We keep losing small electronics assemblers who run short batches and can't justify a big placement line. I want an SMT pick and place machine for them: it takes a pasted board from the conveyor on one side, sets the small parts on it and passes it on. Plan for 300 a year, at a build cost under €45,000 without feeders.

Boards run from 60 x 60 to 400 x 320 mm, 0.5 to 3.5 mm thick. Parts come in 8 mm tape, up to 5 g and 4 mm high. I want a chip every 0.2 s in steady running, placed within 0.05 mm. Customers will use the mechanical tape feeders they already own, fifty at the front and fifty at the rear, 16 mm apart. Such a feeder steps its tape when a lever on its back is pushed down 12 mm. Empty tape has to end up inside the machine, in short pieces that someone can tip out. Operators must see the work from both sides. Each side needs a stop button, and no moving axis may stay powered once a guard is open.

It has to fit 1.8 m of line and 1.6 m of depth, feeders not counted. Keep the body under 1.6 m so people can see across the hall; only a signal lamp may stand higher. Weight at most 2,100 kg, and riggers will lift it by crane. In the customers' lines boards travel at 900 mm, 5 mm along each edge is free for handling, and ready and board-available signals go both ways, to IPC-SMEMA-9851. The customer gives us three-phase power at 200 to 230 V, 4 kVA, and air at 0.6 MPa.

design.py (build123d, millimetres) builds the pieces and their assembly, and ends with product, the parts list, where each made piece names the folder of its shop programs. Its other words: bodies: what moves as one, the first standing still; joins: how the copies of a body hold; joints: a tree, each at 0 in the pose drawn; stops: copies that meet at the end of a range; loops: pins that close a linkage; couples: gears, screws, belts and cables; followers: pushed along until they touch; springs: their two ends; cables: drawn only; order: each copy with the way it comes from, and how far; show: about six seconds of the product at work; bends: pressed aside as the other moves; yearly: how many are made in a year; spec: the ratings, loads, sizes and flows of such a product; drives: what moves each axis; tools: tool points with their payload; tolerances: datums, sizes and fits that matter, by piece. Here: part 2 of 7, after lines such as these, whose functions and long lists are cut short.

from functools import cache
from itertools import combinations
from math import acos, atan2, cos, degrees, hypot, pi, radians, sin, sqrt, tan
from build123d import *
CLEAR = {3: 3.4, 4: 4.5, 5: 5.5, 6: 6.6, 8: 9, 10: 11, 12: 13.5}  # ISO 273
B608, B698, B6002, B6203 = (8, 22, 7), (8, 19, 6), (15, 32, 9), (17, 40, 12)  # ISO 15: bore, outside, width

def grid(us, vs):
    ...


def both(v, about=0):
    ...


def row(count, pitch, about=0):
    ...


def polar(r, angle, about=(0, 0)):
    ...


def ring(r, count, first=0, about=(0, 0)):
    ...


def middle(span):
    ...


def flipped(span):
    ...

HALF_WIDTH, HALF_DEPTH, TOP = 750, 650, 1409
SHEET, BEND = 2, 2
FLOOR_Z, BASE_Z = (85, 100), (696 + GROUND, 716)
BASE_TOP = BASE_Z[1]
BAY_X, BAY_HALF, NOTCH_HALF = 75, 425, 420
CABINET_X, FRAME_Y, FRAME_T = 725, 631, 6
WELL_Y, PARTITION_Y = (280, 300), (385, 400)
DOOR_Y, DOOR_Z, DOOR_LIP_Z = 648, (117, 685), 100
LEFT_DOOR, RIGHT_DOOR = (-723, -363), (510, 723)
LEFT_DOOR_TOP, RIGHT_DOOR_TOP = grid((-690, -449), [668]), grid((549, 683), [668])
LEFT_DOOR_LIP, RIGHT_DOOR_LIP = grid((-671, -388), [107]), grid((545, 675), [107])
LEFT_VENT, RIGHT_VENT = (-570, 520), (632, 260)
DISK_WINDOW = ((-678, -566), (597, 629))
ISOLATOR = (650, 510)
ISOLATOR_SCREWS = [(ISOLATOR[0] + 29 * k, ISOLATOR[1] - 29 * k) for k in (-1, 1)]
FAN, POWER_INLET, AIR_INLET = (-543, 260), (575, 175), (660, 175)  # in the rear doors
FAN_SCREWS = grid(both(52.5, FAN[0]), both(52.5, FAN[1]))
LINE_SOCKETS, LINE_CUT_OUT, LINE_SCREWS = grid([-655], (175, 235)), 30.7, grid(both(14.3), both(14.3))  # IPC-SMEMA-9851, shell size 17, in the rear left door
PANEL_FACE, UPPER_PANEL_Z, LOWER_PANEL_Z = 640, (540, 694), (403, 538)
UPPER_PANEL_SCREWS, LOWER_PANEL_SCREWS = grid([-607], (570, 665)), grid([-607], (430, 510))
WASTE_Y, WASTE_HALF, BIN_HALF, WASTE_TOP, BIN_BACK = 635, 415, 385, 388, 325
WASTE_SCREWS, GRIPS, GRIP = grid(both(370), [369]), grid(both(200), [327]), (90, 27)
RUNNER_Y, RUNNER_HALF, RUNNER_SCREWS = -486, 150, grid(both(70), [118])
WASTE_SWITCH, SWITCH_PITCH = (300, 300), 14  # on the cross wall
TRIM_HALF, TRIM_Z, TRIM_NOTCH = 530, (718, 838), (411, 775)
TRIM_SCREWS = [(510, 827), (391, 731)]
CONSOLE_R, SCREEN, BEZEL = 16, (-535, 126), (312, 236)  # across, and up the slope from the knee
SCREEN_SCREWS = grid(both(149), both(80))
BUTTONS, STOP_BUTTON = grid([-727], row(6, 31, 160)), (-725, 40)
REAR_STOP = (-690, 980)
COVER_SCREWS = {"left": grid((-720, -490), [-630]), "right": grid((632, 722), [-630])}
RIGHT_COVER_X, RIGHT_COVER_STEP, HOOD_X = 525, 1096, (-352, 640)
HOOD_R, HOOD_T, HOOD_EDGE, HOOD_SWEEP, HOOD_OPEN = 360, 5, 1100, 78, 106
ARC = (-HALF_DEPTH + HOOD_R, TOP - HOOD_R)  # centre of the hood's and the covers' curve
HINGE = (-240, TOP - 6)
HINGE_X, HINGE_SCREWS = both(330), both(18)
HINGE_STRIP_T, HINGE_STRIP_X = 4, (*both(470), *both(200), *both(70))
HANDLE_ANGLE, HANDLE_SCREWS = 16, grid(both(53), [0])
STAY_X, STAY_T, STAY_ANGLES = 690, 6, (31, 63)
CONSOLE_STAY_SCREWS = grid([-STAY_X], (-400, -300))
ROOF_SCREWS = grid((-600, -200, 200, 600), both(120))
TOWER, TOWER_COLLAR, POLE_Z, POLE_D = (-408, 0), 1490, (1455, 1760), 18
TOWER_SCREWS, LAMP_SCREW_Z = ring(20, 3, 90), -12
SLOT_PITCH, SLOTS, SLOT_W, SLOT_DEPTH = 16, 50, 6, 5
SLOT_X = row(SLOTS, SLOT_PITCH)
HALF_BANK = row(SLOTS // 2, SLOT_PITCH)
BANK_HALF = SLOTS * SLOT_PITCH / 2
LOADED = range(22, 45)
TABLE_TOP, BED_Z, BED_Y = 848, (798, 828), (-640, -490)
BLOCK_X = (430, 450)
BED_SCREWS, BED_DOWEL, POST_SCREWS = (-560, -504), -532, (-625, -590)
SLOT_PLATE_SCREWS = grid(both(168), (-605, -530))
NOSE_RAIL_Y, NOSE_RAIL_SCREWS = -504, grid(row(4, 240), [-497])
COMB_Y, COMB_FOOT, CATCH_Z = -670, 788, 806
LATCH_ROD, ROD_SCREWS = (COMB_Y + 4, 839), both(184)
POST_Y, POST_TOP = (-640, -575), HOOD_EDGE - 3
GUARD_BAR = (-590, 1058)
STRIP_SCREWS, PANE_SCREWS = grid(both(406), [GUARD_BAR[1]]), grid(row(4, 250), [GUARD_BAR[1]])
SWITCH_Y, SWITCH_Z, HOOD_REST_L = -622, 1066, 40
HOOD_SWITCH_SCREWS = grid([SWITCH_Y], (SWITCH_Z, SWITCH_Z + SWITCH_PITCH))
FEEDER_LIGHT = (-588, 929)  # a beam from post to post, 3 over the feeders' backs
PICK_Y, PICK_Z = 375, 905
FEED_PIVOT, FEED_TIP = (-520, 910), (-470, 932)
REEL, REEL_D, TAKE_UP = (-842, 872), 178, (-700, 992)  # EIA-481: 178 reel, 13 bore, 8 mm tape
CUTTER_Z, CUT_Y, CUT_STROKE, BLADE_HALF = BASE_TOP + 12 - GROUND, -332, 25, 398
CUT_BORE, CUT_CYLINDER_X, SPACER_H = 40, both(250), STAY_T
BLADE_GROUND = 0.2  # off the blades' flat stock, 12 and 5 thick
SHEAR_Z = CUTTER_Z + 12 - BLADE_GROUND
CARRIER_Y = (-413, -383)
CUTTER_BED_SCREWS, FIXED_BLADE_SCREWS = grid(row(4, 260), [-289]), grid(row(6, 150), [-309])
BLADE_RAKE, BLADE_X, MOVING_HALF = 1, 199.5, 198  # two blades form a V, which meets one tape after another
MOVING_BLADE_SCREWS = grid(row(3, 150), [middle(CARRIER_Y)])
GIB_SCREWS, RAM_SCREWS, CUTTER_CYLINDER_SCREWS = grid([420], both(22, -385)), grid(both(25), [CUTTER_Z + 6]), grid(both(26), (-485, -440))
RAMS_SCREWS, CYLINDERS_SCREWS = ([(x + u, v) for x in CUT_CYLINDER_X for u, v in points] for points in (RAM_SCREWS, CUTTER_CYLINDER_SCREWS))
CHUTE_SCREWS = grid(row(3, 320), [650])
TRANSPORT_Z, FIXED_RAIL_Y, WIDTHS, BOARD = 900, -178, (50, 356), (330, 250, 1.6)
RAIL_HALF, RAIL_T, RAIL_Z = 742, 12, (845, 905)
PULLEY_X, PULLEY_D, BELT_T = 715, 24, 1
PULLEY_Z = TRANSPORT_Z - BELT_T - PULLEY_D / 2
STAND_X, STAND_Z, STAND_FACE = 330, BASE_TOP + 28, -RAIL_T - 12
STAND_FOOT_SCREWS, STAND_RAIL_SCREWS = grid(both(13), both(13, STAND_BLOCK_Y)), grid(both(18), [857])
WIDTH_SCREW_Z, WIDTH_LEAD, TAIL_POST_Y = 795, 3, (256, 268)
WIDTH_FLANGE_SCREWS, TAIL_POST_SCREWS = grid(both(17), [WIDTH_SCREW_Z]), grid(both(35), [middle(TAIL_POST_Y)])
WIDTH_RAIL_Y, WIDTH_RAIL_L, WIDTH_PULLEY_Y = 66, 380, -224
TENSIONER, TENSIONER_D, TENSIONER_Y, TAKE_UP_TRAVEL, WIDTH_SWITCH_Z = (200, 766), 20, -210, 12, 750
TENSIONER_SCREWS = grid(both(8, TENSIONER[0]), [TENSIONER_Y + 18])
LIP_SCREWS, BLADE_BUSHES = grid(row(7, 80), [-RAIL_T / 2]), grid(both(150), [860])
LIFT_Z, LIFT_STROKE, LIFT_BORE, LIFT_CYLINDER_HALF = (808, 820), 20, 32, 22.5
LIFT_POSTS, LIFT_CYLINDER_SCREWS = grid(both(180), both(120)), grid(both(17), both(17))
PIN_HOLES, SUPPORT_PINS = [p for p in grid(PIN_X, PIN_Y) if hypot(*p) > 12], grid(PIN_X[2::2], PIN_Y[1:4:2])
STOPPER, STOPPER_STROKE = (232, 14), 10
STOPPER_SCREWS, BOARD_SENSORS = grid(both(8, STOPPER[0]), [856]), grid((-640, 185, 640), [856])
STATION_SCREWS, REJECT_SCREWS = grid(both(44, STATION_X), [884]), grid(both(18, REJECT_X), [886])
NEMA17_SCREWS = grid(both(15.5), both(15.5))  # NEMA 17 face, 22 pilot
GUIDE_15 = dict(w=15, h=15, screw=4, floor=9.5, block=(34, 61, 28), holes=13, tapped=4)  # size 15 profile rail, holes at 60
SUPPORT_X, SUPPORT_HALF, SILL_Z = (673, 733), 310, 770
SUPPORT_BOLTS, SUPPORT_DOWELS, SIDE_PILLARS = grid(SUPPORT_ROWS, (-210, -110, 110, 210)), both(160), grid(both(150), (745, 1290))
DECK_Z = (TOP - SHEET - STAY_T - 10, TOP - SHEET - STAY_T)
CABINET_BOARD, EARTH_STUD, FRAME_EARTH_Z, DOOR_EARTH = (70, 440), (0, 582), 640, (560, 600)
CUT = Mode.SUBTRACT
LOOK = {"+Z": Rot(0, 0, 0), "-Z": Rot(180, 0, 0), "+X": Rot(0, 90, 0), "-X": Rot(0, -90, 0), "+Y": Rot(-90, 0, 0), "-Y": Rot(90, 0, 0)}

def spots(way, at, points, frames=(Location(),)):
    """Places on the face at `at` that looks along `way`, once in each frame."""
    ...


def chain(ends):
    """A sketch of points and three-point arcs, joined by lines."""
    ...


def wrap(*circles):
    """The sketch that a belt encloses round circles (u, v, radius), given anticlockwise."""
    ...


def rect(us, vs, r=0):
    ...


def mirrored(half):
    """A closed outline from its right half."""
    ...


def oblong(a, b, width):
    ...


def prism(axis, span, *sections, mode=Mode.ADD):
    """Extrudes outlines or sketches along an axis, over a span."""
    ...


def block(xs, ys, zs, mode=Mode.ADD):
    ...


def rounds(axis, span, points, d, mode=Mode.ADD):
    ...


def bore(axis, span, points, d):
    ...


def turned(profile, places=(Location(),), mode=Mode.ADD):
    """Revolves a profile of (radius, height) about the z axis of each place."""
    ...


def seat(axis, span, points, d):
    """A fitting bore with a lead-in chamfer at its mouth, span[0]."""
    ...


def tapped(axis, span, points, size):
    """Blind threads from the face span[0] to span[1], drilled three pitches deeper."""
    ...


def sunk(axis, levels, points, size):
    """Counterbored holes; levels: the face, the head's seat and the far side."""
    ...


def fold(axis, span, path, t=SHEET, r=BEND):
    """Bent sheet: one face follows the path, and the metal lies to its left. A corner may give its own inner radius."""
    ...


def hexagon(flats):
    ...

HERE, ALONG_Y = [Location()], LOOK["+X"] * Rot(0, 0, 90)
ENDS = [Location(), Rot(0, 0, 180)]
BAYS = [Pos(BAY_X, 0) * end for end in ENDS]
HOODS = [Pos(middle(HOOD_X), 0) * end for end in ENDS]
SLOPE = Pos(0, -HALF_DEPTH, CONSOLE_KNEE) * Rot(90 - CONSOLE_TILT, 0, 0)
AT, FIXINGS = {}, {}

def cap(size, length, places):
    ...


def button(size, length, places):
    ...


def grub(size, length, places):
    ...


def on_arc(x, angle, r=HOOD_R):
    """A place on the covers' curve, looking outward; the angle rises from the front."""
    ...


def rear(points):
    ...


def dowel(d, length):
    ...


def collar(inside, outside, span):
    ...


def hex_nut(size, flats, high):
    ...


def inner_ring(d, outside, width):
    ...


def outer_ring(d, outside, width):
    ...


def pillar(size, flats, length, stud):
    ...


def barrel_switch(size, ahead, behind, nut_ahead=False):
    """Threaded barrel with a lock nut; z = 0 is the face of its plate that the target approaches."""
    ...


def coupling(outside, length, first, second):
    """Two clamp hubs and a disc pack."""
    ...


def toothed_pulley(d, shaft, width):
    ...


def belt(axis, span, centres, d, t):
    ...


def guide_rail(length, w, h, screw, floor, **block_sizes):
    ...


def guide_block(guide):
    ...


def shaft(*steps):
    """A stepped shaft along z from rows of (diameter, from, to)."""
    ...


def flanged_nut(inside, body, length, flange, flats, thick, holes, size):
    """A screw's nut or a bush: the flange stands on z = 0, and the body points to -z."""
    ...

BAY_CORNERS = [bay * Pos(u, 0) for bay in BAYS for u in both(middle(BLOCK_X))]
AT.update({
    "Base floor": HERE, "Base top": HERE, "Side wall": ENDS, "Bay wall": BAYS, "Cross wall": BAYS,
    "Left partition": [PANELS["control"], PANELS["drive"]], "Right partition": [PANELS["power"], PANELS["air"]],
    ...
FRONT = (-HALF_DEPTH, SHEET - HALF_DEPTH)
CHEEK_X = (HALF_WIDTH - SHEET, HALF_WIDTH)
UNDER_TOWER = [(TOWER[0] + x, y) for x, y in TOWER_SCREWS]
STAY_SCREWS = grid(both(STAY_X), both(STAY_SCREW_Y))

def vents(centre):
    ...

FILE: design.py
DOOR_FACE, CORNER = (-DOOR_Y, SHEET - DOOR_Y), BEND + SHEET


def door_pan(xs, top, lip):
    """A pan with a lip along its foot; its corners stay open"""
    back, lip_y = -FRAME_Y - 1, -FRAME_Y - SHEET
    fold("X", (xs[0] + CORNER, xs[1] - CORNER), [(back, DOOR_Z[1]), (-DOOR_Y, DOOR_Z[1]), (-DOOR_Y, DOOR_Z[0]), (lip_y, DOOR_Z[0]), (lip_y, DOOR_LIP_Z)])
    fold("Z", (DOOR_Z[0] + CORNER, DOOR_Z[1] - CORNER), [(xs[0], back), (xs[0], -DOOR_Y), (xs[1], -DOOR_Y), (xs[1], back)])
    bore("Y", DOOR_FACE, top, CLEAR[6])
    bore("Y", (lip_y, -FRAME_Y), lip, CLEAR[4])


def make_left_door():
    with BuildPart() as door:
        door_pan(LEFT_DOOR, LEFT_DOOR_TOP, LEFT_DOOR_LIP)
        prism("Y", DOOR_FACE, rect(*DISK_WINDOW, 2), *vents(LEFT_VENT), mode=CUT)
    return door.part


def make_right_door():
    with BuildPart() as door:
        door_pan(RIGHT_DOOR, RIGHT_DOOR_TOP, RIGHT_DOOR_LIP)
        prism("Y", DOOR_FACE, *vents(RIGHT_VENT), mode=CUT)
        bore("Y", DOOR_FACE, [ISOLATOR], 12)
        bore("Y", DOOR_FACE, ISOLATOR_SCREWS, CLEAR[4])
    return door.part


def make_rear_left_door():
    with BuildPart() as door:
        door_pan(LEFT_DOOR, LEFT_DOOR_TOP, LEFT_DOOR_LIP)
        prism("Y", DOOR_FACE, *vents((FAN[0], LEFT_VENT[1])), *[oblong((x, FAN[1] - 40), (x, FAN[1] + 40), 5) for x in row(11, 8, FAN[0])], mode=CUT)
        bore("Y", DOOR_FACE, FAN_SCREWS, CLEAR[4])
        bore("Y", DOOR_FACE, LINE_SOCKETS, LINE_CUT_OUT)
        bore("Y", DOOR_FACE, [(x + u, z + v) for x, z in LINE_SOCKETS for u, v in LINE_SCREWS], CLEAR[3])
        mirror(about=Plane.XZ, mode=Mode.REPLACE)
    return door.part


def make_rear_right_door():
    with BuildPart() as door:
        door_pan(RIGHT_DOOR, RIGHT_DOOR_TOP, RIGHT_DOOR_LIP)
        prism("Y", DOOR_FACE, *vents((middle(RIGHT_DOOR), LEFT_VENT[1])), mode=CUT)
        bore("Y", DOOR_FACE, [POWER_INLET, AIR_INLET], 22.3)
        mirror(about=Plane.XZ, mode=Mode.REPLACE)
    return door.part


def centre_panel(zs, screws, tongue):
    top = BASE_TOP - 2 if tongue else zs[1]
    with BuildPart() as panel:
        fold("Z", (zs[0] + CORNER, zs[1] - CORNER), [(-BAY_HALF, -595), (-BAY_HALF, -PANEL_FACE), (BAY_HALF, -PANEL_FACE), (BAY_HALF, -595)])
        fold("X", both(NOTCH_HALF - 2 if tongue else BAY_HALF - CORNER), [(-622, top), (-PANEL_FACE, top), (-PANEL_FACE, zs[0]), (-622, zs[0])])
        bore("X", both(BAY_HALF), screws, CLEAR[5])
    return panel.part


def make_upper_panel():
    return centre_panel(UPPER_PANEL_Z, UPPER_PANEL_SCREWS, True)


def make_lower_panel():
    return centre_panel(LOWER_PANEL_Z, LOWER_PANEL_SCREWS, False)


def make_trim():
    with BuildPart() as trim:
        prism("Y", FRONT, mirrored([(TRIM_HALF, TRIM_Z[0], 2), (TRIM_HALF, TRIM_Z[1], 2), (TRIM_NOTCH[0], TRIM_Z[1], 2), (*TRIM_NOTCH, 2)]))
        bore("Y", FRONT, mirrored(TRIM_SCREWS), CLEAR[4])
    return trim.part


BIN_Z = (FLOOR_Z[1] + SHEET, WASTE_TOP - 4)


def make_waste_runner():
    with BuildPart() as runner:
        fold("Y", both(RUNNER_HALF), [(BIN_HALF - 15, FLOOR_Z[1]), (BAY_HALF, FLOOR_Z[1]), (BAY_HALF, FLOOR_Z[1] + 28)])
        bore("X", (BAY_HALF - SHEET, BAY_HALF), RUNNER_SCREWS, CLEAR[5])
    return runner.part


def make_waste_front():
    span = (-WASTE_Y, SHEET - WASTE_Y)
    with BuildPart() as front:
        prism("Y", span, rect(both(WASTE_HALF), (BIN_Z[0], WASTE_TOP), 3))
        prism("Y", span, *[rect(both(GRIP[0] / 2, x), both(GRIP[1] / 2, z), 8) for x, z in GRIPS], mode=CUT)
        bore("Y", span, WASTE_SCREWS, CLEAR[4])
    return front.part


def make_waste_back():
    with BuildPart() as back:
        prism("Y", (-BIN_BACK - SHEET, -BIN_BACK), rect(both(BIN_HALF), BIN_Z, CORNER))
    return back.part


def make_waste_bin():
    front, (floor, rim) = SHEET - WASTE_Y, BIN_Z
    with BuildPart() as part:
        fold("Y", (front + CORNER, -BIN_BACK - SHEET), [(-BIN_HALF, rim), (-BIN_HALF, floor), (BIN_HALF, floor), (BIN_HALF, rim)])
        fold("Z", (floor + 10, rim), [(-BIN_HALF, front + 50), (-BIN_HALF, front), (28 - BIN_HALF, front)])
        fold("Z", (floor + 10, rim), [(BIN_HALF - 28, front), (BIN_HALF, front), (BIN_HALF, front + 50)])
        bore("Y", (front, front + SHEET), WASTE_SCREWS, CLEAR[4])
    return part.part


HOOD_SCREWS = [(x + u, HINGE[0] - 28) for x in HINGE_X for u in HINGE_SCREWS]
HINGE_STRIP_SCREWS, HINGE_STRIP_Z = grid(HINGE_STRIP_X, [HOOD_SCREWS[0][1]]), (TOP - HOOD_T - HINGE_STRIP_T, TOP - HOOD_T)
DECK_HINGE_SCREWS = [(x + u, HINGE[0] + 21) for x in HINGE_X for u in HINGE_SCREWS]
FLAP_Z = (-4 - HINGE_STRIP_T, 1 - HINGE_STRIP_T)


def make_hood():
    crown = ARC[0] - HOOD_R * tan(radians(HOOD_SWEEP / 2))
    edge = crown - (TOP - HOOD_EDGE) / tan(radians(HOOD_SWEEP))
    with BuildPart() as hood:
        fold("X", both((HOOD_X[1] - HOOD_X[0]) / 2), [(HINGE[0] - 8, TOP), (crown, TOP, HOOD_R - HOOD_T), (edge, HOOD_EDGE, 8), (-612, HOOD_EDGE)], HOOD_T)
        bore("Z", (TOP - HOOD_T, TOP), HOOD_SCREWS + HINGE_STRIP_SCREWS, 5.5)  # with room for the acrylic to grow
        with Locations(*spots("+Z", 0, HANDLE_SCREWS, [on_arc(0, HANDLE_ANGLE)])):
            Cylinder(2.5, 3 * HOOD_T, mode=CUT)
    return hood.part


def make_hinge_strip():
    """Spreads the hinges' torque along the hood's whole edge."""
    with BuildPart() as strip:
        prism("Z", HINGE_STRIP_Z, rect(both(HINGE_STRIP_X[1] + 12), (HINGE[0] - 48, HINGE[0] - 8), 3))
        bore("Z", HINGE_STRIP_Z, HOOD_SCREWS, CLEAR[4])
        bore("Z", HINGE_STRIP_Z, HINGE_STRIP_SCREWS, 4)
    return strip.part


def make_hood_handle():
    with BuildPart() as handle:
        prism("Y", both(5), chain([[(60, 0)], [(60, 17), (0, 32), (-60, 17)], [(-60, 0)], [(-46, 0)], [(-46, 15), (0, 24), (46, 15)], [(46, 0)]]))
        tapped("Z", (0, 9), HANDLE_SCREWS, 4)
    return handle.part


def make_hinge_leaf():
    with BuildPart() as leaf:
        block(both(30), (0, 32), (-2, 1))
        rounds("X", both(30), [(0, 0)], 12)
        block(both(15), both(7), both(7), CUT)
        rounds("X", both(15), [(0, 0)], 5)
        bore("Z", (-2, 1), grid(HINGE_SCREWS, [21]), CLEAR[4])
    return leaf.part


def make_hinge_flap():
    with BuildPart() as flap:
        block(both(30), (-40, -7), FLAP_Z)
        block(both(14.95), (-7, 0), (FLAP_Z[0], 0))
        rounds("X", both(14.95), [(0, 0)], 12)
        bore("X", both(15), [(0, 0)], 5.04)
        bore("Z", FLAP_Z, grid(HINGE_SCREWS, [-28]), 4)
    return flap.part


def make_roof_grommet():
    with BuildPart() as grommet:
        turned([(4, -SHEET - 2), (9, -SHEET - 2), (9, -SHEET), (7.1, -SHEET), (7.1, 0), (4, 0)])
    return grommet.part


def make_tower_base():
    high, socket = TOWER_COLLAR - TOP, POLE_Z[0] - TOP
    with BuildPart() as base:
        turned([(6, 0), (25, 0), (25, 7), (24, 8), (13.5, 8, 1), (13.5, high - 1), (12.5, high), (POLE_D / 2 + 0.6, high), (POLE_D / 2 + 0.1, high - 0.5), (POLE_D / 2 + 0.1, socket), (6, socket)])
        bore("Z", (0, 8), TOWER_SCREWS, CLEAR[4])
        bore("Y", (0, 14), [(0, high - 15)], 4)
    return base.part


def make_tower_pole():
    return collar(POLE_D - 4, POLE_D, POLE_Z)


def make_tower_lamp():
    with BuildPart() as lamp:
        turned([(POLE_D / 2, -20), (14, -20), (14, -5), (25, 5), (25, 40), (6, 40), (6, 160), (25, 160), (25, 168, 3), (0, 170), (0, 10), (6, 10), (6, 0), (POLE_D / 2, 0)])
        bore("Y", (0, 14), [(0, LAMP_SCREW_Z)], 4)
    return lamp.part


def make_lamp_lens():
    return collar(12, 50, (0, 40))


def make_touch_screen():
    w, h = BEZEL[0] / 2, BEZEL[1] / 2
    with BuildPart() as case:
        prism("Z", (0, 10), rect(both(w), both(h), 5))
        block(both(w - 15), both(h - 15), (-36, 0))
        with BuildSketch(Plane.XY.offset(10)):
            Rectangle(274, 206)
        with BuildSketch(Plane.XY.offset(4)):
            Rectangle(254, 188)
        loft(mode=CUT)
        block(both(127), both(94), (2, 4), CUT)
        bore("Z", (0, 7), SCREEN_SCREWS, 4)
    return case.part


def make_screen_glass():
    with BuildPart() as glass:
        block(both(127), both(94), (2, 4))
    return glass.part


def panel_switch(knob):
    with BuildPart() as switch:
        prism("Z", (0, 5), rect(both(12), both(9), 1))
        rounds("Z", (-32, 0), [(0, 0)], 16)
        if knob:
            rounds("Z", (5, 10), [(0, 0)], 16)
            block(both(2), both(8), (10, 20))
    return switch.part


def make_push_button():
    return panel_switch(False)


def make_selector_switch():
    return panel_switch(True)


def make_button_lens():
    with BuildPart() as lens:
        prism("Z", (5, 9), rect(both(10), both(7), 1))
    return lens.part


def make_button_nut():
    return hex_nut(16, 19, 5)


def make_stop_button():
    with BuildPart() as switch:
        turned([(0, -40), (11, -40), (11, 1), (14.5, 1), (14.5, 10), (9, 12), (9, 18), (20, 20), (20, 30, 4), (0, 33)])
    return switch.part


def make_stop_plate():
    with BuildPart() as plate:
        prism("Z", (0, 1), rect(both(20), (-32, 26), 3))
        bore("Z", (0, 1), [(0, 0)], 22.3)
    return plate.part


def make_panel_nut():
    return hex_nut(22, 27, 5)


def make_inlet_gland():
    with BuildPart() as gland:
        turned([(7, -10), (11, -10), (11, 0), (14, 0), (14, 22), (10, 28), (7, 28)])
        prism("Z", (0, 5), hexagon(29))
        bore("Z", (0, 5), [(0, 0)], 14)
    return gland.part


def make_air_cock():
    with BuildPart() as cock:
        turned([(4, -10), (11, -10), (11, 0), (14, 0), (14, 24), (8, 24), (8, 28), (4, 28)])
        rounds("Y", (-22, -12), [(0, 14)], 10)
        block(both(20), (-28, -22), both(6, 14))
    return cock.part


def make_isolator():
    with BuildPart() as switch:
        prism("Y", (0, 70), rect(both(36, ISOLATOR[0]), both(36, ISOLATOR[1]), 3))
        bore("Y", (0, 12), ISOLATOR_SCREWS, 4)
        bore("Y", (0, 20), [ISOLATOR], 8.4)
    return switch.part


def make_isolator_plate():
    with BuildPart() as plate:
        prism("Y", (-8, 0), rect(both(39, ISOLATOR[0]), both(37, ISOLATOR[1]), 3))
        sunk("Y", (-8, -4, 0), ISOLATOR_SCREWS, 4)
        bore("Y", (-8, 0), [ISOLATOR], 8.06)
        bore("Y", (-3.05, 0), [ISOLATOR], 13)
    return plate.part


def make_isolator_knob():
    with BuildPart() as knob:
        turned([(0, -20), (4, -20), (4, 0.5), (6, 0.5), (6, 3), (4, 3), (4, 8.05), (32, 8.05), (31, 20, 2), (0, 20)])
        prism("Z", (20, 42), wrap((0, -28, 6), (0, 24, 8)))
    return knob.part


def make_fan():
    with BuildPart() as fan:
        prism("Y", (-38, 0), rect(both(60, FAN[0]), both(60, FAN[1]), 6))
        bore("Y", (-38, 0), [FAN], 114)
        rounds("Y", (-36, -2), [FAN], 50)
        prism("Y", (-24, -14), *[oblong(polar(22, a, FAN), polar(53, a + 20, FAN), 12) for a in range(0, 360, 72)])
        bore("Y", (-10, 0), FAN_SCREWS, 4)
    return fan.part


def make_line_socket():
    """Carries the ready and board-available signals to one neighbour in the line; z = 0 is the door's inner face."""
    with BuildPart() as socket:
        prism("Z", (-4, 0), rect(both(18.2), both(18.2), 3))
        rounds("Z", (-20, 14), [(0, 0)], 27)
        bore("Z", (4, 14), [(0, 0)], 23)
        bore("Z", (-4, 0), LINE_SCREWS, 3)
    return socket.part


def make_door_pillar():
    return pillar(6, 10, DOOR_Y - SHEET - FRAME_Y, FRAME_T)


def make_side_pillar():
    return pillar(5, 10, CHEEK_X[0] - SUPPORT_X[1], 8)


def make_spacer():
    return collar(5.3, 12, (0, SPACER_H))


def make_weld_stud():
    return shaft((6.5, 0, 1), (5, 1, 10))


LUG_T, LUG_BARREL = 1.6, (9, 0, 12)


def make_earth_lug():
    """Its ring is toothed, to bite through the coat; the barrel stands up beside the screw."""
    x, _, top = LUG_BARREL
    with BuildPart() as lug:
        prism("Z", (0, LUG_T), wrap((0, 0, 5), (x, 0, 3)))
        rounds("Z", (LUG_T, top), [(x, 0)], 5)
        bore("Z", (0, LUG_T), CENTRE, 5.3)
    return lug.part


DOOR_TOPS, DOOR_LIPS = LEFT_DOOR_TOP + RIGHT_DOOR_TOP, LEFT_DOOR_LIP + RIGHT_DOOR_LIP
HINGES = [hood * Pos(x, *HINGE) for hood in HOODS for x in HINGE_X]
STAYS = [Pos(STAY_X, 0), Pos(STAY_X, 0) * ENDS[1], Pos(-STAY_X, 0) * ENDS[1]]
SWITCHES = spots("+Z", 0, BUTTONS[::-1], [SLOPE])
STOPS = [SLOPE * Pos(*STOP_BUTTON), Pos(REAR_STOP[0], HALF_DEPTH, REAR_STOP[1]) * ENDS[1] * LOOK["-Y"]]
INLETS = spots("+Y", DOOR_Y, [POWER_INLET, AIR_INLET])
LAMP = Pos(*TOWER, POLE_Z[1])
BEHIND = Pos(0, 0, -SHEET) * LOOK["-Z"]

AT.update({
    "Console": HERE, "Console outer cheek": HERE, "Console inner cheek": HERE,
    "Right cover": HERE, "Rear right cover": HERE, "Rear left cover": HERE,
    "Curved cheek": [Location(), Pos(2 * middle(CHEEK_X), 0) * ENDS[1], ENDS[1]], "Cover stay": STAYS, "Console stay": HERE,
    "Roof": HERE, "Roof spacer": spots("+Z", DECK_Z[1], ROOF_SCREWS + UNDER_TOWER),
    "Side panel": ENDS, "Side pillar": spots("+X", SUPPORT_X[1], SIDE_PILLARS, ENDS),
    "Left door": HERE, "Right door": HERE, "Rear left door": HERE, "Rear right door": HERE,
    "Door pillar": spots("-Y", -FRAME_Y, DOOR_TOPS) + spots("+Y", FRAME_Y, DOOR_TOPS),
    "Upper panel": BAYS, "Lower panel": BAYS, "Trim": BAYS, "Waste front": BAYS, "Waste bin": BAYS, "Waste back": BAYS,
    "Waste runner": [bay * Pos(0, RUNNER_Y) * end for bay in BAYS for end in ENDS], "Hinge strip": HOODS,
    "Hood": HOODS, "Hood handle": [hood * on_arc(0, HANDLE_ANGLE) for hood in HOODS], "Hinge leaf": HINGES, "Hinge flap": HINGES,
    "Roof grommet": [Pos(*TOWER, TOP)], "Tower base": [Pos(*TOWER, TOP)], "Tower pole": [Pos(*TOWER)], "Tower lamp": [LAMP],
    "Green lens": [LAMP * Pos(0, 0, 40)], "Amber lens": [LAMP * Pos(0, 0, 80)], "Red lens": [LAMP * Pos(0, 0, 120)],
    "Touch screen": [SLOPE * Pos(*SCREEN)], "Screen glass": [SLOPE * Pos(*SCREEN)],
    "Push button": SWITCHES[:4], "Selector switch": SWITCHES[4:], "Button nut": [p * BEHIND for p in SWITCHES],
    "Green button lens": [SWITCHES[k] for k in (0, 1, 3)], "Amber button lens": [SWITCHES[2]],
    "Stop button": STOPS, "Stop plate": STOPS, "Inlet gland": INLETS[:1], "Air cock": INLETS[1:], "Panel nut": [p * BEHIND for p in STOPS + INLETS],
    "Weld stud": spots("+Y", DOOR_FACE[1], [DOOR_EARTH]) + spots("-Y", -DOOR_FACE[1], [DOOR_EARTH]),
    "Isolator": [Pos(0, DOOR_FACE[1])], "Isolator plate": [Pos(0, -DOOR_Y)],
    "Isolator knob": [p * Rot(0, 0, 25) for p in spots("-Y", -DOOR_Y, [ISOLATOR])], "Fan": [Pos(0, -DOOR_FACE[1])],
    "Line socket": spots("+Y", -DOOR_FACE[1], LINE_SOCKETS),
})
# Every set screw, and every screw on conveyor, cutters, beam and head, goes in with medium thread locker.
FIXINGS.update({
    "cover feet": cap(5, 12, spots("+Z", BASE_TOP + SHEET, COVER_SCREWS["left"] + COVER_SCREWS["right"] + rear(COVER_SCREWS["right"] + COVER_SCREWS["left"]))),
    "cover stays": button(5, 8, [stay * on_arc(0, a) for stay in STAYS for a in STAY_ANGLES]),
    "console stay": button(5, 8, spots("+Z", TOP, CONSOLE_STAY_SCREWS)),
    "roof": button(5, 16, spots("+Z", TOP, ROOF_SCREWS + STAY_SCREWS)),
    "side panels": button(5, 10, spots("+X", HALF_WIDTH, SIDE_PILLARS, ENDS)),
    "door tops": button(6, 12, spots("-Y", -DOOR_Y, DOOR_TOPS) + spots("+Y", DOOR_Y, DOOR_TOPS)),
    "door lips": button(4, 8, spots("-Y", -FRAME_Y - SHEET, DOOR_LIPS) + spots("+Y", FRAME_Y + SHEET, DOOR_LIPS)),
    "centre panels": cap(5, 12, [p for bay in BAYS for side, way in ((1, "-X"), (-1, "+X")) for p in spots(way, side * (BAY_HALF - SHEET), UPPER_PANEL_SCREWS + LOWER_PANEL_SCREWS, [bay])]),
    "trims": button(4, 10, spots("-Y", -HALF_DEPTH, mirrored(TRIM_SCREWS), BAYS)),
    "waste fronts": button(4, 8, spots("-Y", -WASTE_Y, WASTE_SCREWS, BAYS)),
    "waste runners": button(5, 10, spots("-X", BAY_HALF - SHEET, RUNNER_SCREWS, AT["Waste runner"])),
    "hinge strips": button(4, 10, spots("+Z", TOP, HINGE_STRIP_SCREWS, HOODS)),
    "hoods": button(4, 16, spots("+Z", TOP, HOOD_SCREWS, HOODS)),
    "hinges": button(4, 12, spots("+Z", DECK_Z[1] + 3, DECK_HINGE_SCREWS, HOODS)),
    "handles": button(4, 12, spots("-Z", -HOOD_T - 0.02, HANDLE_SCREWS, AT["Hood handle"])),
    "tower": cap(4, 25, spots("+Z", 8, TOWER_SCREWS, AT["Tower base"])),
    "pole": grub(4, 5, spots("+Y", POLE_D / 2 + 5, grid([TOWER[0]], (TOWER_COLLAR - 15, POLE_Z[1] + LAMP_SCREW_Z)))),
    "screen": button(4, 8, spots("-Z", -SHEET, SCREEN_SCREWS, AT["Touch screen"])),
    "isolator": cap(4, 16, spots("-Y", -DOOR_Y - 4, ISOLATOR_SCREWS)),
    "fan": button(4, 10, spots("+Y", DOOR_Y, FAN_SCREWS)),
    "line sockets": button(3, 6, spots("+Z", SHEET, LINE_SCREWS, AT["Line socket"])),
})

# ---------------------------------------------------------------- feeder bays: table, guard, feeders and tape cutter

BANK_HALVES = both(BANK_HALF / 2)


def make_table_bed():
    under_plates = [(x + u, y) for x in BANK_HALVES for u, y in SLOT_PLATE_SCREWS]
    with BuildPart() as bed:
        block(both(BLOCK_X[1]), BED_Y, BED_Z)
        bore("Z", BED_Z, grid(both(middle(BLOCK_X)), BED_SCREWS + POST_SCREWS), CLEAR[8])
        bore("Z", BED_Z, grid(both(middle(BLOCK_X)), [BED_DOWEL]), 6)
        bore("Z", BED_Z, under_plates, CLEAR[6])
        bore("Z", BED_Z, NOSE_RAIL_SCREWS, CLEAR[5])
        tapped("Y", (BED_Y[0], BED_Y[0] + 12), grid(SLOT_X, [CATCH_Z]), 6)
    return bed.part


def make_table_dowel():
    return dowel(6, 45)


def cut_slots(ys):
    prism("Y", ys, *[rect(both(SLOT_W / 2, x), (TABLE_TOP - SLOT_DEPTH, TABLE_TOP)) for x in HALF_BANK], mode=CUT)


def make_slot_plate():
    ys = (BED_Y[0], NOSE_RAIL_Y)
    with BuildPart() as plate:
        block(BANK_HALVES, ys, (BED_Z[1], TABLE_TOP))
        cut_slots(ys)
        tapped("Z", (BED_Z[1], BED_Z[1] + 12), SLOT_PLATE_SCREWS, 6)
    return plate.part


def make_latch_comb():
    """Each slot has a notch that bares the latch rod, and a screw below it."""
    ys, rod = (COMB_Y, BED_Y[0]), both(4.05, LATCH_ROD[1])
    with BuildPart() as comb:
        block(BANK_HALVES, ys, (COMB_FOOT, TABLE_TOP))
        cut_slots(ys)
        block(BANK_HALVES, (COMB_Y, COMB_Y + 8), rod, CUT)
        prism("Y", (COMB_Y, COMB_Y + 12), *[rect(both(4, x), (829, TABLE_TOP + 5), 3) for x in HALF_BANK], mode=CUT)
        prism("Y", (COMB_Y, COMB_Y + 2), *[rect(both(3, x), (815, 825), 1.5) for x in HALF_BANK], mode=CUT)
        prism("Y", (COMB_Y, COMB_Y + 2), *[rect(both(0.75, x), (COMB_FOOT, rod[0])) for x in row(len(HALF_BANK) - 1, SLOT_PITCH)], mode=CUT)
        bore("Y", ys, grid(HALF_BANK, [CATCH_Z]), CLEAR[6])
        tapped("Y", (COMB_Y + 8, COMB_Y + 17), grid(ROD_SCREWS, [LATCH_ROD[1]]), 3)
    return comb.part


LATCH_ROD_SCREWS = grid([x + u for x in BANK_HALVES for u in ROD_SCREWS], [LATCH_ROD[1]])


def make_latch_rod():
    with BuildPart() as rod:
        rounds("X", both(BANK_HALF), [LATCH_ROD], 8)
        bore("Y", both(4, LATCH_ROD[0]), LATCH_ROD_SCREWS, CLEAR[3])
    return rod.part


def make_nose_rail():
    y, z = NOSE_RAIL_Y, TABLE_TOP + 5.3
    with BuildPart() as rail:
        prism("X", both(BANK_HALF), [(y, BED_Z[1]), (BED_Y[1], BED_Z[1]), (BED_Y[1], z + 5), (y - 3, z + 5), (y - 6, z + 2), (y - 6, z), (y, z)])
        tapped("Z", (BED_Z[1], BED_Z[1] + 12), NOSE_RAIL_SCREWS, 5)
    return rail.part


def make_guard_post():
    with BuildPart() as post:
        block(both(10), POST_Y, (BED_Z[1], POST_TOP))
        tapped("Z", (BED_Z[1], BED_Z[1] + 17), grid([0], POST_SCREWS), 8)
        bore("X", both(10), [GUARD_BAR], CLEAR[6])
        bore("X", both(10), HOOD_SWITCH_SCREWS, 4)
        bore("X", both(10), [FEEDER_LIGHT], 12)
    return post.part


def make_guard_bar():
    ys = both(10, GUARD_BAR[0])
    with BuildPart() as bar:
        block(both(BLOCK_X[0]), ys, both(10, GUARD_BAR[1]))
        for side in (-1, 1):
            tapped("X", (side * BLOCK_X[0], side * (BLOCK_X[0] - 12)), [GUARD_BAR], 6)
        bore("Y", ys, STRIP_SCREWS, 3)
        bore("Y", ys, PANE_SCREWS, 4)
    return bar.part


STRIP_Y, TICK = (GUARD_BAR[0] - 11.5, GUARD_BAR[0] - 10), (0.3, 14, 0.3)


def make_slot_strip():
    with BuildPart() as strip:
        block(both(412), STRIP_Y, both(10, GUARD_BAR[1]))
        bore("Y", STRIP_Y, STRIP_SCREWS, CLEAR[3])
        prism("Y", (STRIP_Y[0], STRIP_Y[0] + TICK[2]), *[rect(both(TICK[0] / 2, x), both(TICK[1] / 2, GUARD_BAR[1])) for x in SLOT_X], mode=CUT)
    return strip.part


PANE_Y, PANE_T = GUARD_BAR[0] + 10, 4


def make_guard_pane():
    with BuildPart() as pane:
        fold("X", both(BLOCK_X[0] - 2), [(PANE_Y, 1094), (PANE_Y, 942, 8), (PANE_Y + 40, 942)], PANE_T)
        bore("Y", (PANE_Y, PANE_Y + PANE_T), PANE_SCREWS, 5)
    return pane.part


def make_hood_bumper():
    with BuildPart() as foot:
        turned([(0, 0), (5, 0), (4.2, -3), (0, -3)])
    return foot.part


def make_hood_rest():
    span = (0, HOOD_REST_L)
    with BuildPart() as rest:
        block(span, both(12.5), (SWITCH_Z - 7, POST_TOP))
        bore("X", span, [(0, z) for _, z in HOOD_SWITCH_SCREWS], CLEAR[4])
    return rest.part


GUARD_SWITCH_T, GUARD_SWITCH_END = 14, 22


def make_guard_switch():
    """Reads its tag across a gap of 2 to 3, from its end or from its broad face."""
    with BuildPart() as switch:
        prism("Z", (0, GUARD_SWITCH_T), rect(both(12), (-12, GUARD_SWITCH_END), 2))
        sunk("Z", (GUARD_SWITCH_T, GUARD_SWITCH_T - 4.5, 0), grid([0], (0, SWITCH_PITCH)), 4)
    return switch.part


def make_guard_tag():
    with BuildPart() as tag:
        prism("Z", (0, 9), rect(both(7), both(8), 2))
    return tag.part


def make_feeder_switch():
    """Flush in its post. A feeder that isn't down in its slot breaks the beam, and the gantry doesn't move."""
    return barrel_switch(12, 0, BLOCK_X[1] - BLOCK_X[0])


def make_feeder():
    """Frame with keel, toe, sprung latch fork, carrying loop and reel holder; x = 0 is the middle of its slot."""
    rod_y, rod_z = LATCH_ROD
    keel, toe = TABLE_TOP - SLOT_DEPTH + 0.1, NOSE_RAIL_Y - 0.1
    loop = [(-615, 925), (-640, 1090, 12), (-702, 1090, 25), (-752, 1035, 25), (-745, 940)]
    with BuildPart() as frame:
        prism("X", both(6), [(-352, 866, 6), (-352, PICK_Z, 6), (-500, PICK_Z), (-530, 922), (-615, 928), (-745, 945), (-745, 826, 10), (-680, 826), (-680, TABLE_TOP),
                             (toe, TABLE_TOP), (toe, TABLE_TOP + 4.9), (toe - 7, TABLE_TOP + 4.9), (toe - 7, 861)])
        prism("X", both(SLOT_W / 2 - 0.04), [(-520, keel), (-520, TABLE_TOP), (-680, TABLE_TOP), (-680, rod_z - 6.5), (rod_y + 6, rod_z - 6.5), (rod_y + 6, rod_z - 4.6),
                                             (rod_y + 2.4, rod_z - 3.4), (rod_y + 0.6, rod_z - 4.05), (rod_y - 4.05, rod_z - 4.05), (rod_y - 4.05, keel)])
        prism("X", (-7.5, -3), loop)
        prism("X", (-4.5, -3), [(-626, 935), (-648, 1081, 6), (-699, 1081, 18), (-743, 1032, 18), (-737, 950)], mode=CUT)
        prism("X", (-7.5, -6), wrap((*REEL, 96), (-735, 836, 10), (-735, 935, 10)))
        rounds("X", (-6, 6.5), [REEL], 13)
        rounds("X", (-4.5, 6.5), [TAKE_UP], 8)
        block(both(2.1), (-528, -455), (897, 930), CUT)
        rounds("X", both(2.1), [FEED_PIVOT], 4)
        bore("X", (4.5, 6), [(-PICK_Y, 884)], 36)  # sprocket
        block(both(2), both(3, -PICK_Y), (PICK_Z - 0.5, PICK_Z), CUT)
    return frame.part


def make_feed_lever():
    with BuildPart() as lever:
        prism("X", both(2.05), wrap((*FEED_PIVOT, 5), (*FEED_TIP, 5)))
        bore("X", both(2.05), [FEED_PIVOT], 4.05)
    return lever.part


def make_take_up_reel():
    with BuildPart() as reel:
        turned([(4, -2.5), (42, -2.5), (42, -1.5), (37, -1.5), (37, 5.5), (42, 5.5), (42, 6.5), (4, 6.5)], spots("+X", 0, [TAKE_UP]))
    return reel.part


def make_tape_clip():
    with BuildPart() as clip:
        block((-6, 7), both(9, REEL[0] + 12), (REEL[1] + 91, REEL[1] + 104))
    return clip.part


def make_tape_reel():
    r = REEL_D / 2
    with BuildPart() as reel:
        turned([(6.5, -5), (r, -5), (r, -3.7), (r - 8, -3.7), (r - 8, 5), (r, 5), (r, 6.3), (6.5, 6.3)], spots("+X", 0, [REEL]))
    return reel.part


def make_cutter_bed():
    span = (BASE_TOP, CUTTER_Z)
    with BuildPart() as bed:
        prism("Z", span, rect(both(BLOCK_X[0] - 1), (-505, -281), 3))
        prism("Z", span, rect(both(BLADE_HALF + 2), (CUT_Y - 20, CUT_Y), 3), mode=CUT)
        bore("Z", span, CUTTER_BED_SCREWS, CLEAR[6])
        bore("Z", span, FIXED_BLADE_SCREWS + mirrored(GIB_SCREWS) + CYLINDERS_SCREWS, 5)
    return bed.part


def make_fixed_blade():
    with BuildPart() as blade:
        block(both(BLADE_HALF), (CUT_Y, CUT_Y + 32), (CUTTER_Z, SHEAR_Z))
        bore("Z", (CUTTER_Z, SHEAR_Z), FIXED_BLADE_SCREWS, CLEAR[5])
    return blade.part


BLADE_EDGE, BLADE_W, BLADE_BEVEL, BLADE_T = CUT_Y - 20, 60, 30, 5 - BLADE_GROUND
SLIDE_PLAY, SHEAR_GAP = 0.05, 0.05  # the carrier is ground higher than the fixed blade by the gap, so the edges never meet
BLADE_Z = (SHEAR_Z + SLIDE_PLAY + SHEAR_GAP, SHEAR_Z + SLIDE_PLAY + SHEAR_GAP + BLADE_T)


def make_moving_blade():
    back, heel = BLADE_EDGE - BLADE_W, BLADE_EDGE - BLADE_T / tan(radians(BLADE_BEVEL))
    with BuildPart() as blade:
        prism("X", both(MOVING_HALF), [(back, BLADE_Z[0]), (BLADE_EDGE, BLADE_Z[0]), (heel, BLADE_Z[1]), (back, BLADE_Z[1])])
        bore("Z", BLADE_Z, MOVING_BLADE_SCREWS, CLEAR[5])
    return blade.part


CARRIER_SCREWS = mirrored([polar(x, BLADE_RAKE, (BLADE_X, y)) for x, y in MOVING_BLADE_SCREWS])


def make_blade_carrier():
    span = (CUTTER_Z + SLIDE_PLAY, BLADE_Z[0])
    with BuildPart() as bar:
        block(both(410), CARRIER_Y, span)
        bore("Z", span, CARRIER_SCREWS, 5)
        bore("Y", CARRIER_Y, RAMS_SCREWS, CLEAR[4])
    return bar.part


def make_tape_pad():
    with BuildPart() as pad:  # grips the tape ahead of the blade
        block(both(BLADE_HALF), (CARRIER_Y[1], BLADE_EDGE + 4.5), (CUTTER_Z + 1, CUTTER_Z + 11))
        prism("Z", (CUTTER_Z, SHEAR_Z), *[rect(both(7, x), both(6, CARRIER_Y[1]), 2) for x, _ in RAMS_SCREWS], mode=CUT)
    return pad.part


def make_cutter_gib():
    with BuildPart() as gib:
        block((401, 429), both(35), (CUTTER_Z, CUTTER_Z + 20))
        block((401, 410.1), both(35), (CUTTER_Z, BLADE_Z[0] + SLIDE_PLAY), CUT)
        bore("Z", (CUTTER_Z, CUTTER_Z + 20), [(x, y + 385) for x, y in GIB_SCREWS], CLEAR[5])
    return gib.part


RAM_Y, CYLINDER_Z = CARRIER_Y[0] - 10, (CUTTER_Z, CUTTER_Z + 54)
RAM_Z = middle(CYLINDER_Z)
GUIDE_RODS = grid(both(43), [RAM_Z])


def make_cutter_cylinder():
    with BuildPart() as body:
        block(both(60), (-500, RAM_Y), CYLINDER_Z)
        bore("Y", (-498, RAM_Y), GUIDE_RODS, 20.05)
        bore("Y", (-488, RAM_Y), [(0, RAM_Z)], 16.05)
        bore("Y", (-488, -480 + CUT_STROKE), [(0, RAM_Z)], CUT_BORE + 0.05)
        bore("Z", CYLINDER_Z, CUTTER_CYLINDER_SCREWS, CLEAR[5])
    return body.part


def make_cutter_ram():
    with BuildPart() as ram:
        block(both(59), (RAM_Y, CARRIER_Y[0]), both(26, RAM_Z))
        rounds("Y", (-488, RAM_Y), GUIDE_RODS, 20)
        rounds("Y", (-488, RAM_Y), [(0, RAM_Z)], 16)
        rounds("Y", (-488, -480), [(0, RAM_Z)], CUT_BORE)
        bore("Y", (RAM_Y, CARRIER_Y[0]), RAM_SCREWS, 4)
    return ram.part


GUIDE_T = 1.5
GUIDE_Z = (SHEAR_Z + SPACER_H, SHEAR_Z + SPACER_H + GUIDE_T)


def make_tape_guide():
    """Its mouth opens 3 above the empty tape, which it leads down in front of the fixed blade; the moving blades pass under its foot."""
    with BuildPart() as guide:
        fold("X", both(BANK_HALF), [(-300, GUIDE_Z[1]), (CUT_Y, GUIDE_Z[1]), (-320, PICK_Z + 2.5, 20), (-351, PICK_Z + 3 + GUIDE_T)], GUIDE_T, GUIDE_T)
        bore("Z", GUIDE_Z, FIXED_BLADE_SCREWS, CLEAR[5])
    return guide.part


def make_chute():
    face = -WELL_Y[1] - SHEET
    with BuildPart() as chute:
        fold("X", both(BIN_HALF - 5), [(face, 690), (face, 560), (face - 90, 404)])
        bore("Y", (face, -WELL_Y[1]), CHUTE_SCREWS, CLEAR[5])
    return chute.part


HALVES = [bay * Pos(x, 0) for bay in BAYS for x in BANK_HALVES]
FEEDERS = [BAYS[0] * Pos(SLOT_X[k], 0) for k in LOADED]
CUTTERS = [bay * Pos(x, 0) for bay in BAYS for x in CUT_CYLINDER_X]
BLADES = [bay * Pos(side * BLADE_X, middle(CARRIER_Y)) * Rot(0, 0, side * BLADE_RAKE) * Pos(0, -middle(CARRIER_Y)) for bay in BAYS for side in (-1, 1)]
SWITCH_X, REST_X = BAY_X + BLOCK_X[1] + GUARD_SWITCH_T / 2, BAY_X - BLOCK_X[0]
HOOD_CORNERS = both(-SWITCH_Y)
HOOD_SWITCHES = [Pos(BAY_X + BLOCK_X[1], y, SWITCH_Z) * ALONG_Y for y in HOOD_CORNERS]
WASTE_SWITCHES = spots("-Y", -WELL_Y[1], [WASTE_SWITCH], BAYS)
AT.update({
    "Table bed": BAYS, "Table dowel": spots("+Z", BED_Z[1] - 45, [(0, BED_DOWEL)], BAY_CORNERS), "Slot plate": HALVES, "Latch comb": HALVES, "Latch rod": BAYS, "Nose rail": BAYS,
    "Guard post": BAY_CORNERS, "Guard bar": BAYS, "Slot strip": BAYS, "Guard pane": BAYS,
    "Hood rest": [Pos(REST_X, y) for y in HOOD_CORNERS], "Hood bumper": spots("-Z", POST_TOP, grid((BAY_X + middle(BLOCK_X), REST_X + HOOD_REST_L / 2), HOOD_CORNERS)),
    "Guard switch": HOOD_SWITCHES + WASTE_SWITCHES,
    "Guard tag": spots("-Z", HOOD_EDGE, grid([SWITCH_X], HOOD_CORNERS)) + spots("+Y", -BIN_BACK, [(WASTE_SWITCH[0], WASTE_SWITCH[1] + SWITCH_PITCH / 2)], BAYS),
    "Feeder emitter": spots("+X", -BLOCK_X[0], [FEEDER_LIGHT], BAYS), "Feeder receiver": spots("-X", BLOCK_X[0], [FEEDER_LIGHT], BAYS),
    "Feeder": FEEDERS, "Feed lever": FEEDERS, "Take-up reel": FEEDERS, "Tape clip": FEEDERS, "Tape reel": FEEDERS,
    "Cutter bed": BAYS, "Fixed blade": BAYS, "Moving blade": BLADES, "Blade carrier": BAYS, "Tape pad": BAYS,
    "Cutter gib": [bay * Pos(0, -385) * end for bay in BAYS for end in ENDS],
    "Cutter cylinder": CUTTERS, "Cutter ram": CUTTERS, "Guide spacer": spots("+Z", SHEAR_Z, FIXED_BLADE_SCREWS, BAYS), "Tape guide": BAYS, "Chute": BAYS,
})
FIXINGS.update({
    "table beds": cap(8, 45, spots("+Z", BED_Z[1], grid([0], BED_SCREWS), BAY_CORNERS)),
    "guard posts": cap(8, 45, spots("-Z", BED_Z[0], grid([0], POST_SCREWS), BAY_CORNERS)),
    "slot plates": cap(6, 40, spots("-Z", BED_Z[0], SLOT_PLATE_SCREWS, HALVES)),
    "nose rails": cap(5, 40, spots("-Z", BED_Z[0], NOSE_RAIL_SCREWS, BAYS)),
    "latch combs": cap(6, 40, spots("-Y", COMB_Y, grid(SLOT_X, [CATCH_Z]), BAYS)),
    "latch rods": button(3, 16, spots("-Y", COMB_Y, LATCH_ROD_SCREWS, BAYS)),
    "guard bars": cap(6, 30, [p for bay in BAYS for way, side in (("+X", 1), ("-X", -1)) for p in spots(way, side * BLOCK_X[1], [GUARD_BAR], [bay])]),
    "slot strips": button(3, 8, spots("-Y", STRIP_Y[0], STRIP_SCREWS, BAYS)),
    "guard panes": button(4, 12, spots("+Y", PANE_Y + PANE_T, PANE_SCREWS, BAYS)),
    "guard switches": cap(4, 20, spots("+Z", GUARD_SWITCH_T - 4.5, grid([0], (0, SWITCH_PITCH)), AT["Guard switch"])),
    "hood rests": cap(4, 50, spots("+X", HOOD_REST_L, [(0, z) for _, z in HOOD_SWITCH_SCREWS], AT["Hood rest"])),
    "cutter beds": cap(6, 25, spots("+Z", CUTTER_Z, CUTTER_BED_SCREWS, BAYS)),
    "fixed blades": cap(5, 30, spots("+Z", GUIDE_Z[1], FIXED_BLADE_SCREWS, BAYS)),
    "moving blades": button(5, 16, spots("+Z", BLADE_Z[1], MOVING_BLADE_SCREWS, BLADES)),
    "cutter rams": cap(4, 35, spots("+Y", CARRIER_Y[1], RAM_SCREWS, CUTTERS)),
    "cutter gibs": cap(5, 30, spots("+Z", CUTTER_Z + 20, mirrored(GIB_SCREWS), BAYS)),
    "cutter cylinders": cap(5, 65, spots("+Z", CYLINDER_Z[1], CUTTER_CYLINDER_SCREWS, CUTTERS)),
    "chutes": cap(5, 12, spots("-Y", -WELL_Y[1] - SHEET, CHUTE_SCREWS, BAYS)),
})

# ---------------------------------------------------------------- conveyor, width drive and board lift

CLAMP_TIP = (0.8, 12)  # the milled top of a clamp blade: its thickness and height
BELT_Y, BLADE_Y, LIP_Y = (0.5, 3.5), (3.9, 5.4), 5  # the blade pinches the board right under the lip; IPC-SMEMA-9851 leaves 5 mm of edge
BELT_MOTOR_SCREWS = ring(hypot(*NEMA17_SCREWS[0]), 2, 0, (PULLEY_X, PULLEY_Z))
LEDGE_END = (PULLEY_X + PULLEY_D / 2 + BELT_T + 1, RAIL_HALF)


def make_conveyor_rail():
    across = (-RAIL_T, 0)
    on_stands = [(x + u, z) for x in both(STAND_X) for u, z in STAND_RAIL_SCREWS]
    with BuildPart() as rail:
        block(both(RAIL_HALF), across, RAIL_Z)
        for xs in (both(PULLEY_X - 35), LEDGE_END, flipped(LEDGE_END)):  # the ledge under the belt; its ends carry short boards on to the next conveyor
            block(xs, (0, BELT_Y[1]), (TRANSPORT_Z - BELT_T - 6, TRANSPORT_Z - BELT_T))
        seat("Y", across, [(PULLEY_X, PULLEY_Z)], 22)
        sunk("Y", (0, -4, -RAIL_T), BELT_MOTOR_SCREWS, 3)
        bore("Y", across, on_stands + [(-PULLEY_X, PULLEY_Z)], 5)
        bore("Y", across, BLADE_BUSHES + STATION_SCREWS + REJECT_SCREWS + BOARD_SENSORS + STOPPER_SCREWS, 4)
        tapped("Z", (RAIL_Z[1], RAIL_Z[1] - 8), LIP_SCREWS, 3)
    return rail.part


def make_rail_lip():
    span = (RAIL_Z[1], RAIL_Z[1] + 2)
    with BuildPart() as lip:
        prism("Z", span, mirrored([(260, -RAIL_T), (260, 0), (250, LIP_Y)]))
        bore("Z", span, LIP_SCREWS, CLEAR[3])
    return lip.part


def make_clamp_blade():
    with BuildPart() as blade:
        prism("Y", BLADE_Y, rect(both(STOPPER[0] - 15), (LIFT_Z[1], RAIL_Z[1] - LIFT_STROKE), 2))
        prism("Y", BLADE_Y, *[rect(both(11, x), (LIFT_Z[0], 870), 2) for x in both(BOARD_SENSORS[1][0])], mode=CUT)  # clear of the stop sensor
        prism("Y", BLADE_Y, *[oblong((x, z), (x, z - LIFT_STROKE), 6.2) for x, z in BLADE_BUSHES], mode=CUT)
        block(both(STOPPER[0]), (BLADE_Y[0] + CLAMP_TIP[0], BLADE_Y[1]), (RAIL_Z[1] - LIFT_STROKE - CLAMP_TIP[1], RAIL_Z[1] - LIFT_STROKE), CUT)
    return blade.part


STRAP_Y = (BLADE_Y[1] + 0.1, BLADE_Y[1] + 2.1)


def make_blade_strap():
    """Keeps the raised blade upright, so that it stays within the board's free edge; narrow enough to fit between the columns of support pins."""
    with BuildPart() as strap:
        prism("Y", STRAP_Y, rect(both(20), (852, RAIL_Z[1] - LIFT_STROKE), 2))
        bore("Y", STRAP_Y, [(0, BLADE_BUSHES[0][1])], CLEAR[4])
    return strap.part


def make_blade_bush():
    with BuildPart() as bush:
        turned([(2.1, 0), (5, 0), (5, BLADE_Y[0] - 0.1), (3, BLADE_Y[0] - 0.1), (3, BLADE_Y[1] + 0.1), (2.1, BLADE_Y[1] + 0.1)])
    return bush.part


def pulley_rim():
    r = PULLEY_D / 2
    return [(r, BELT_Y[0] - 0.2), (r, BELT_Y[1] + 0.3), (r + 0.8, BELT_Y[1] + 0.3), (r + 0.8, BELT_Y[1] + 1.5)]


def make_belt_pulley():
    with BuildPart() as pulley:
        turned([(2.5, BELT_Y[0] - 0.2)] + pulley_rim() + [(7, BELT_Y[1] + 1.5), (7, 11.5), (6.5, 12), (2.5, 12)])
        bore("X", (0, 7), [(0, 9)], 3)
    return pulley.part


def make_idler_wheel():
    with BuildPart() as wheel:
        turned([(3.03, BELT_Y[0] - 0.2)] + pulley_rim() + [(3.03, BELT_Y[1] + 1.5)])
    return wheel.part


def make_idler_stud():
    return shaft((5, -10, 0), (9, 0, BELT_Y[0] - 0.25), (6, BELT_Y[0] - 0.25, BELT_Y[1] + 1.55), (9, BELT_Y[1] + 1.55, 8))


def make_conveyor_belt():
    return belt("Y", BELT_Y, grid(both(PULLEY_X), [PULLEY_Z]), PULLEY_D, BELT_T)


STAND_T = 12


def make_conveyor_stand():
    foot = (STAND_Z, STAND_Z + STAND_T)
    with BuildPart() as stand:
        prism("X", both(30), [(-RAIL_T, foot[0]), (-RAIL_T, foot[0] + 120), (STAND_FACE, foot[0] + 120), (STAND_FACE, foot[1]), (-RAIL_T - 60, foot[1]), (-RAIL_T - 60, foot[0])])
        bore("Z", foot, STAND_FOOT_SCREWS, CLEAR[4])
        bore("Y", (STAND_FACE, -RAIL_T), STAND_RAIL_SCREWS, CLEAR[5])
        seat("Y", (STAND_FACE, -RAIL_T), [(0, WIDTH_SCREW_Z)], 22)
        bore("Y", (STAND_FACE, -RAIL_T), WIDTH_FLANGE_SCREWS, 4)
    return stand.part


def make_stand_riser():
    with BuildPart() as riser:
        block(both(30), (-RAIL_T - 60, -RAIL_T), (BASE_TOP, STAND_Z))
        bore("Z", (BASE_TOP, STAND_Z), STAND_FOOT_SCREWS, CLEAR[4])
    return riser.part


def make_tail_post():
    lug = BASE_TOP + 14
    with BuildPart() as post:
        prism("Y", TAIL_POST_Y, mirrored([(44, BASE_TOP), (44, lug), (23, lug, 5), (23, WIDTH_SCREW_Z + 23, 5)]))
        seat("Y", (TAIL_POST_Y[1], TAIL_POST_Y[0] + 1), [(0, WIDTH_SCREW_Z)], B608[1])
        bore("Y", TAIL_POST_Y, [(0, WIDTH_SCREW_Z)], 19.5)
        bore("Y", TAIL_POST_Y, [(x, WIDTH_SCREW_Z + z) for x, z in NEMA17_SCREWS], CLEAR[3])
        bore("Z", (BASE_TOP, lug), TAIL_POST_SCREWS, CLEAR[5])
        bore("Y", TAIL_POST_Y, [(0, WIDTH_SWITCH_Z)], 8)
    return post.part


def make_width_rail():
    return guide_rail(WIDTH_RAIL_L, **GUIDE_15)


def make_guide_block_15():
    return guide_block(GUIDE_15)


def width_screw(end):
    """Its collar stops the rear stand at the narrowest board."""
    journal, narrowest = FIXED_RAIL_Y - RAIL_T, FIXED_RAIL_Y + WIDTHS[0] + RAIL_T
    return shaft((8, WIDTH_PULLEY_Y - 2, journal), (12, journal, narrowest - 8), (18, narrowest - 8, narrowest), (12, narrowest, 222), (8, 222, end))


def make_driven_width_screw():
    return width_screw(241)


def make_second_width_screw():
    return width_screw(TAIL_POST_Y[0] + 9)

def make_width_nut():
    return flanged_nut(12.05, 21.98, STAND_T, 43, 26, 5, grid(both(17), [0]), 4)


def make_width_bearing():
    return flanged_nut(13.05, 21.98, STAND_T - 0.5, 43, 26, 5, grid(both(17), [0]), 4)


def make_width_bearing_ring():
    with BuildPart() as part:
        turned([(4, -STAND_T), (7.5, -STAND_T), (7.5, 0.45 - STAND_T), (6.5, 0.45 - STAND_T), (6.5, 5.05), (7.5, 5.05), (7.5, 9), (4, 9)])
    return part.part


WIDTH_PULLEY_D = 28


def make_width_pulley():
    return toothed_pulley(WIDTH_PULLEY_D, 8, 12)


def make_width_belt():
    span, (left, right) = (WIDTH_PULLEY_Y + 1.5, WIDTH_PULLEY_Y + 10.5), grid(both(STAND_X), [WIDTH_SCREW_Z])
    round_wheels = lambda t: wrap((*left, WIDTH_PULLEY_D / 2 + t), (*TENSIONER, TENSIONER_D / 2 + t), (*right, WIDTH_PULLEY_D / 2 + t))
    with BuildPart() as part:
        prism("Y", span, round_wheels(1.5))
        prism("Y", span, round_wheels(0), mode=CUT)
    return part.part


def make_tension_wheel():
    return toothed_pulley(TENSIONER_D, 6.06, 12)


TENSION_FACE = TENSIONER_Y - WIDTH_PULLEY_Y


def make_tension_stud():
    return shaft((9, -2, -0.05), (6, -0.05, 12.05), (9, 12.05, TENSION_FACE), (5, TENSION_FACE, TENSION_FACE + 10))


def make_tension_bracket():
    """Its slot takes up 5 mm of the width belt's length."""
    x, z = TENSIONER
    with BuildPart() as bracket:
        fold("X", both(16, x), [(TENSIONER_Y, z + TAKE_UP_TRAVEL + 9), (TENSIONER_Y, BASE_TOP), (TENSIONER_Y + 28, BASE_TOP)], 3, 3)
        prism("Y", (TENSIONER_Y, TENSIONER_Y + 3), oblong((x, z - TAKE_UP_TRAVEL), (x, z + TAKE_UP_TRAVEL), CLEAR[5]), mode=CUT)
        bore("Z", (BASE_TOP, BASE_TOP + 3), TENSIONER_SCREWS, CLEAR[5])
    return bracket.part


def make_width_coupling():
    return coupling(19, 24, 8, 5)


def make_tail_bearing_inner():
    return inner_ring(*B608)


def make_tail_bearing_outer():
    return outer_ring(*B608)


def make_lift_plate():
    with BuildPart() as plate:
        prism("Z", LIFT_Z, rect(both(215), both(185), 10))
        sunk("Z", (LIFT_Z[1], LIFT_Z[1] - 6.5, LIFT_Z[0]), LIFT_POSTS + [(0, 0)], 6)
        bore("Z", LIFT_Z, PIN_HOLES, 4)
    return plate.part


def make_lift_post():
    with BuildPart() as post:
        turned([(0, 700), (7, 700), (7.99, 701), (7.99, LIFT_Z[0] - 0.5), (7.5, LIFT_Z[0]), (0, LIFT_Z[0])])
        tapped("Z", (LIFT_Z[0], LIFT_Z[0] - 13), [(0, 0)], 6)
    return post.part


def make_lift_bush():
    return flanged_nut(16.03, 28, 31, 48, 34, 6, grid(both(19), [0]), 4)


def make_lift_cylinder():
    span = (BASE_TOP, BASE_TOP + 62)
    with BuildPart() as body:
        prism("Z", span, rect(both(LIFT_CYLINDER_HALF), both(LIFT_CYLINDER_HALF), 4))
        bore("Z", (span[0] + 12, span[0] + 24 + LIFT_STROKE), [(0, 0)], LIFT_BORE + 0.05)
        bore("Z", (span[0] + 12, span[1]), [(0, 0)], 16.05)
        bore("Z", span, LIFT_CYLINDER_SCREWS, CLEAR[5])
    return body.part
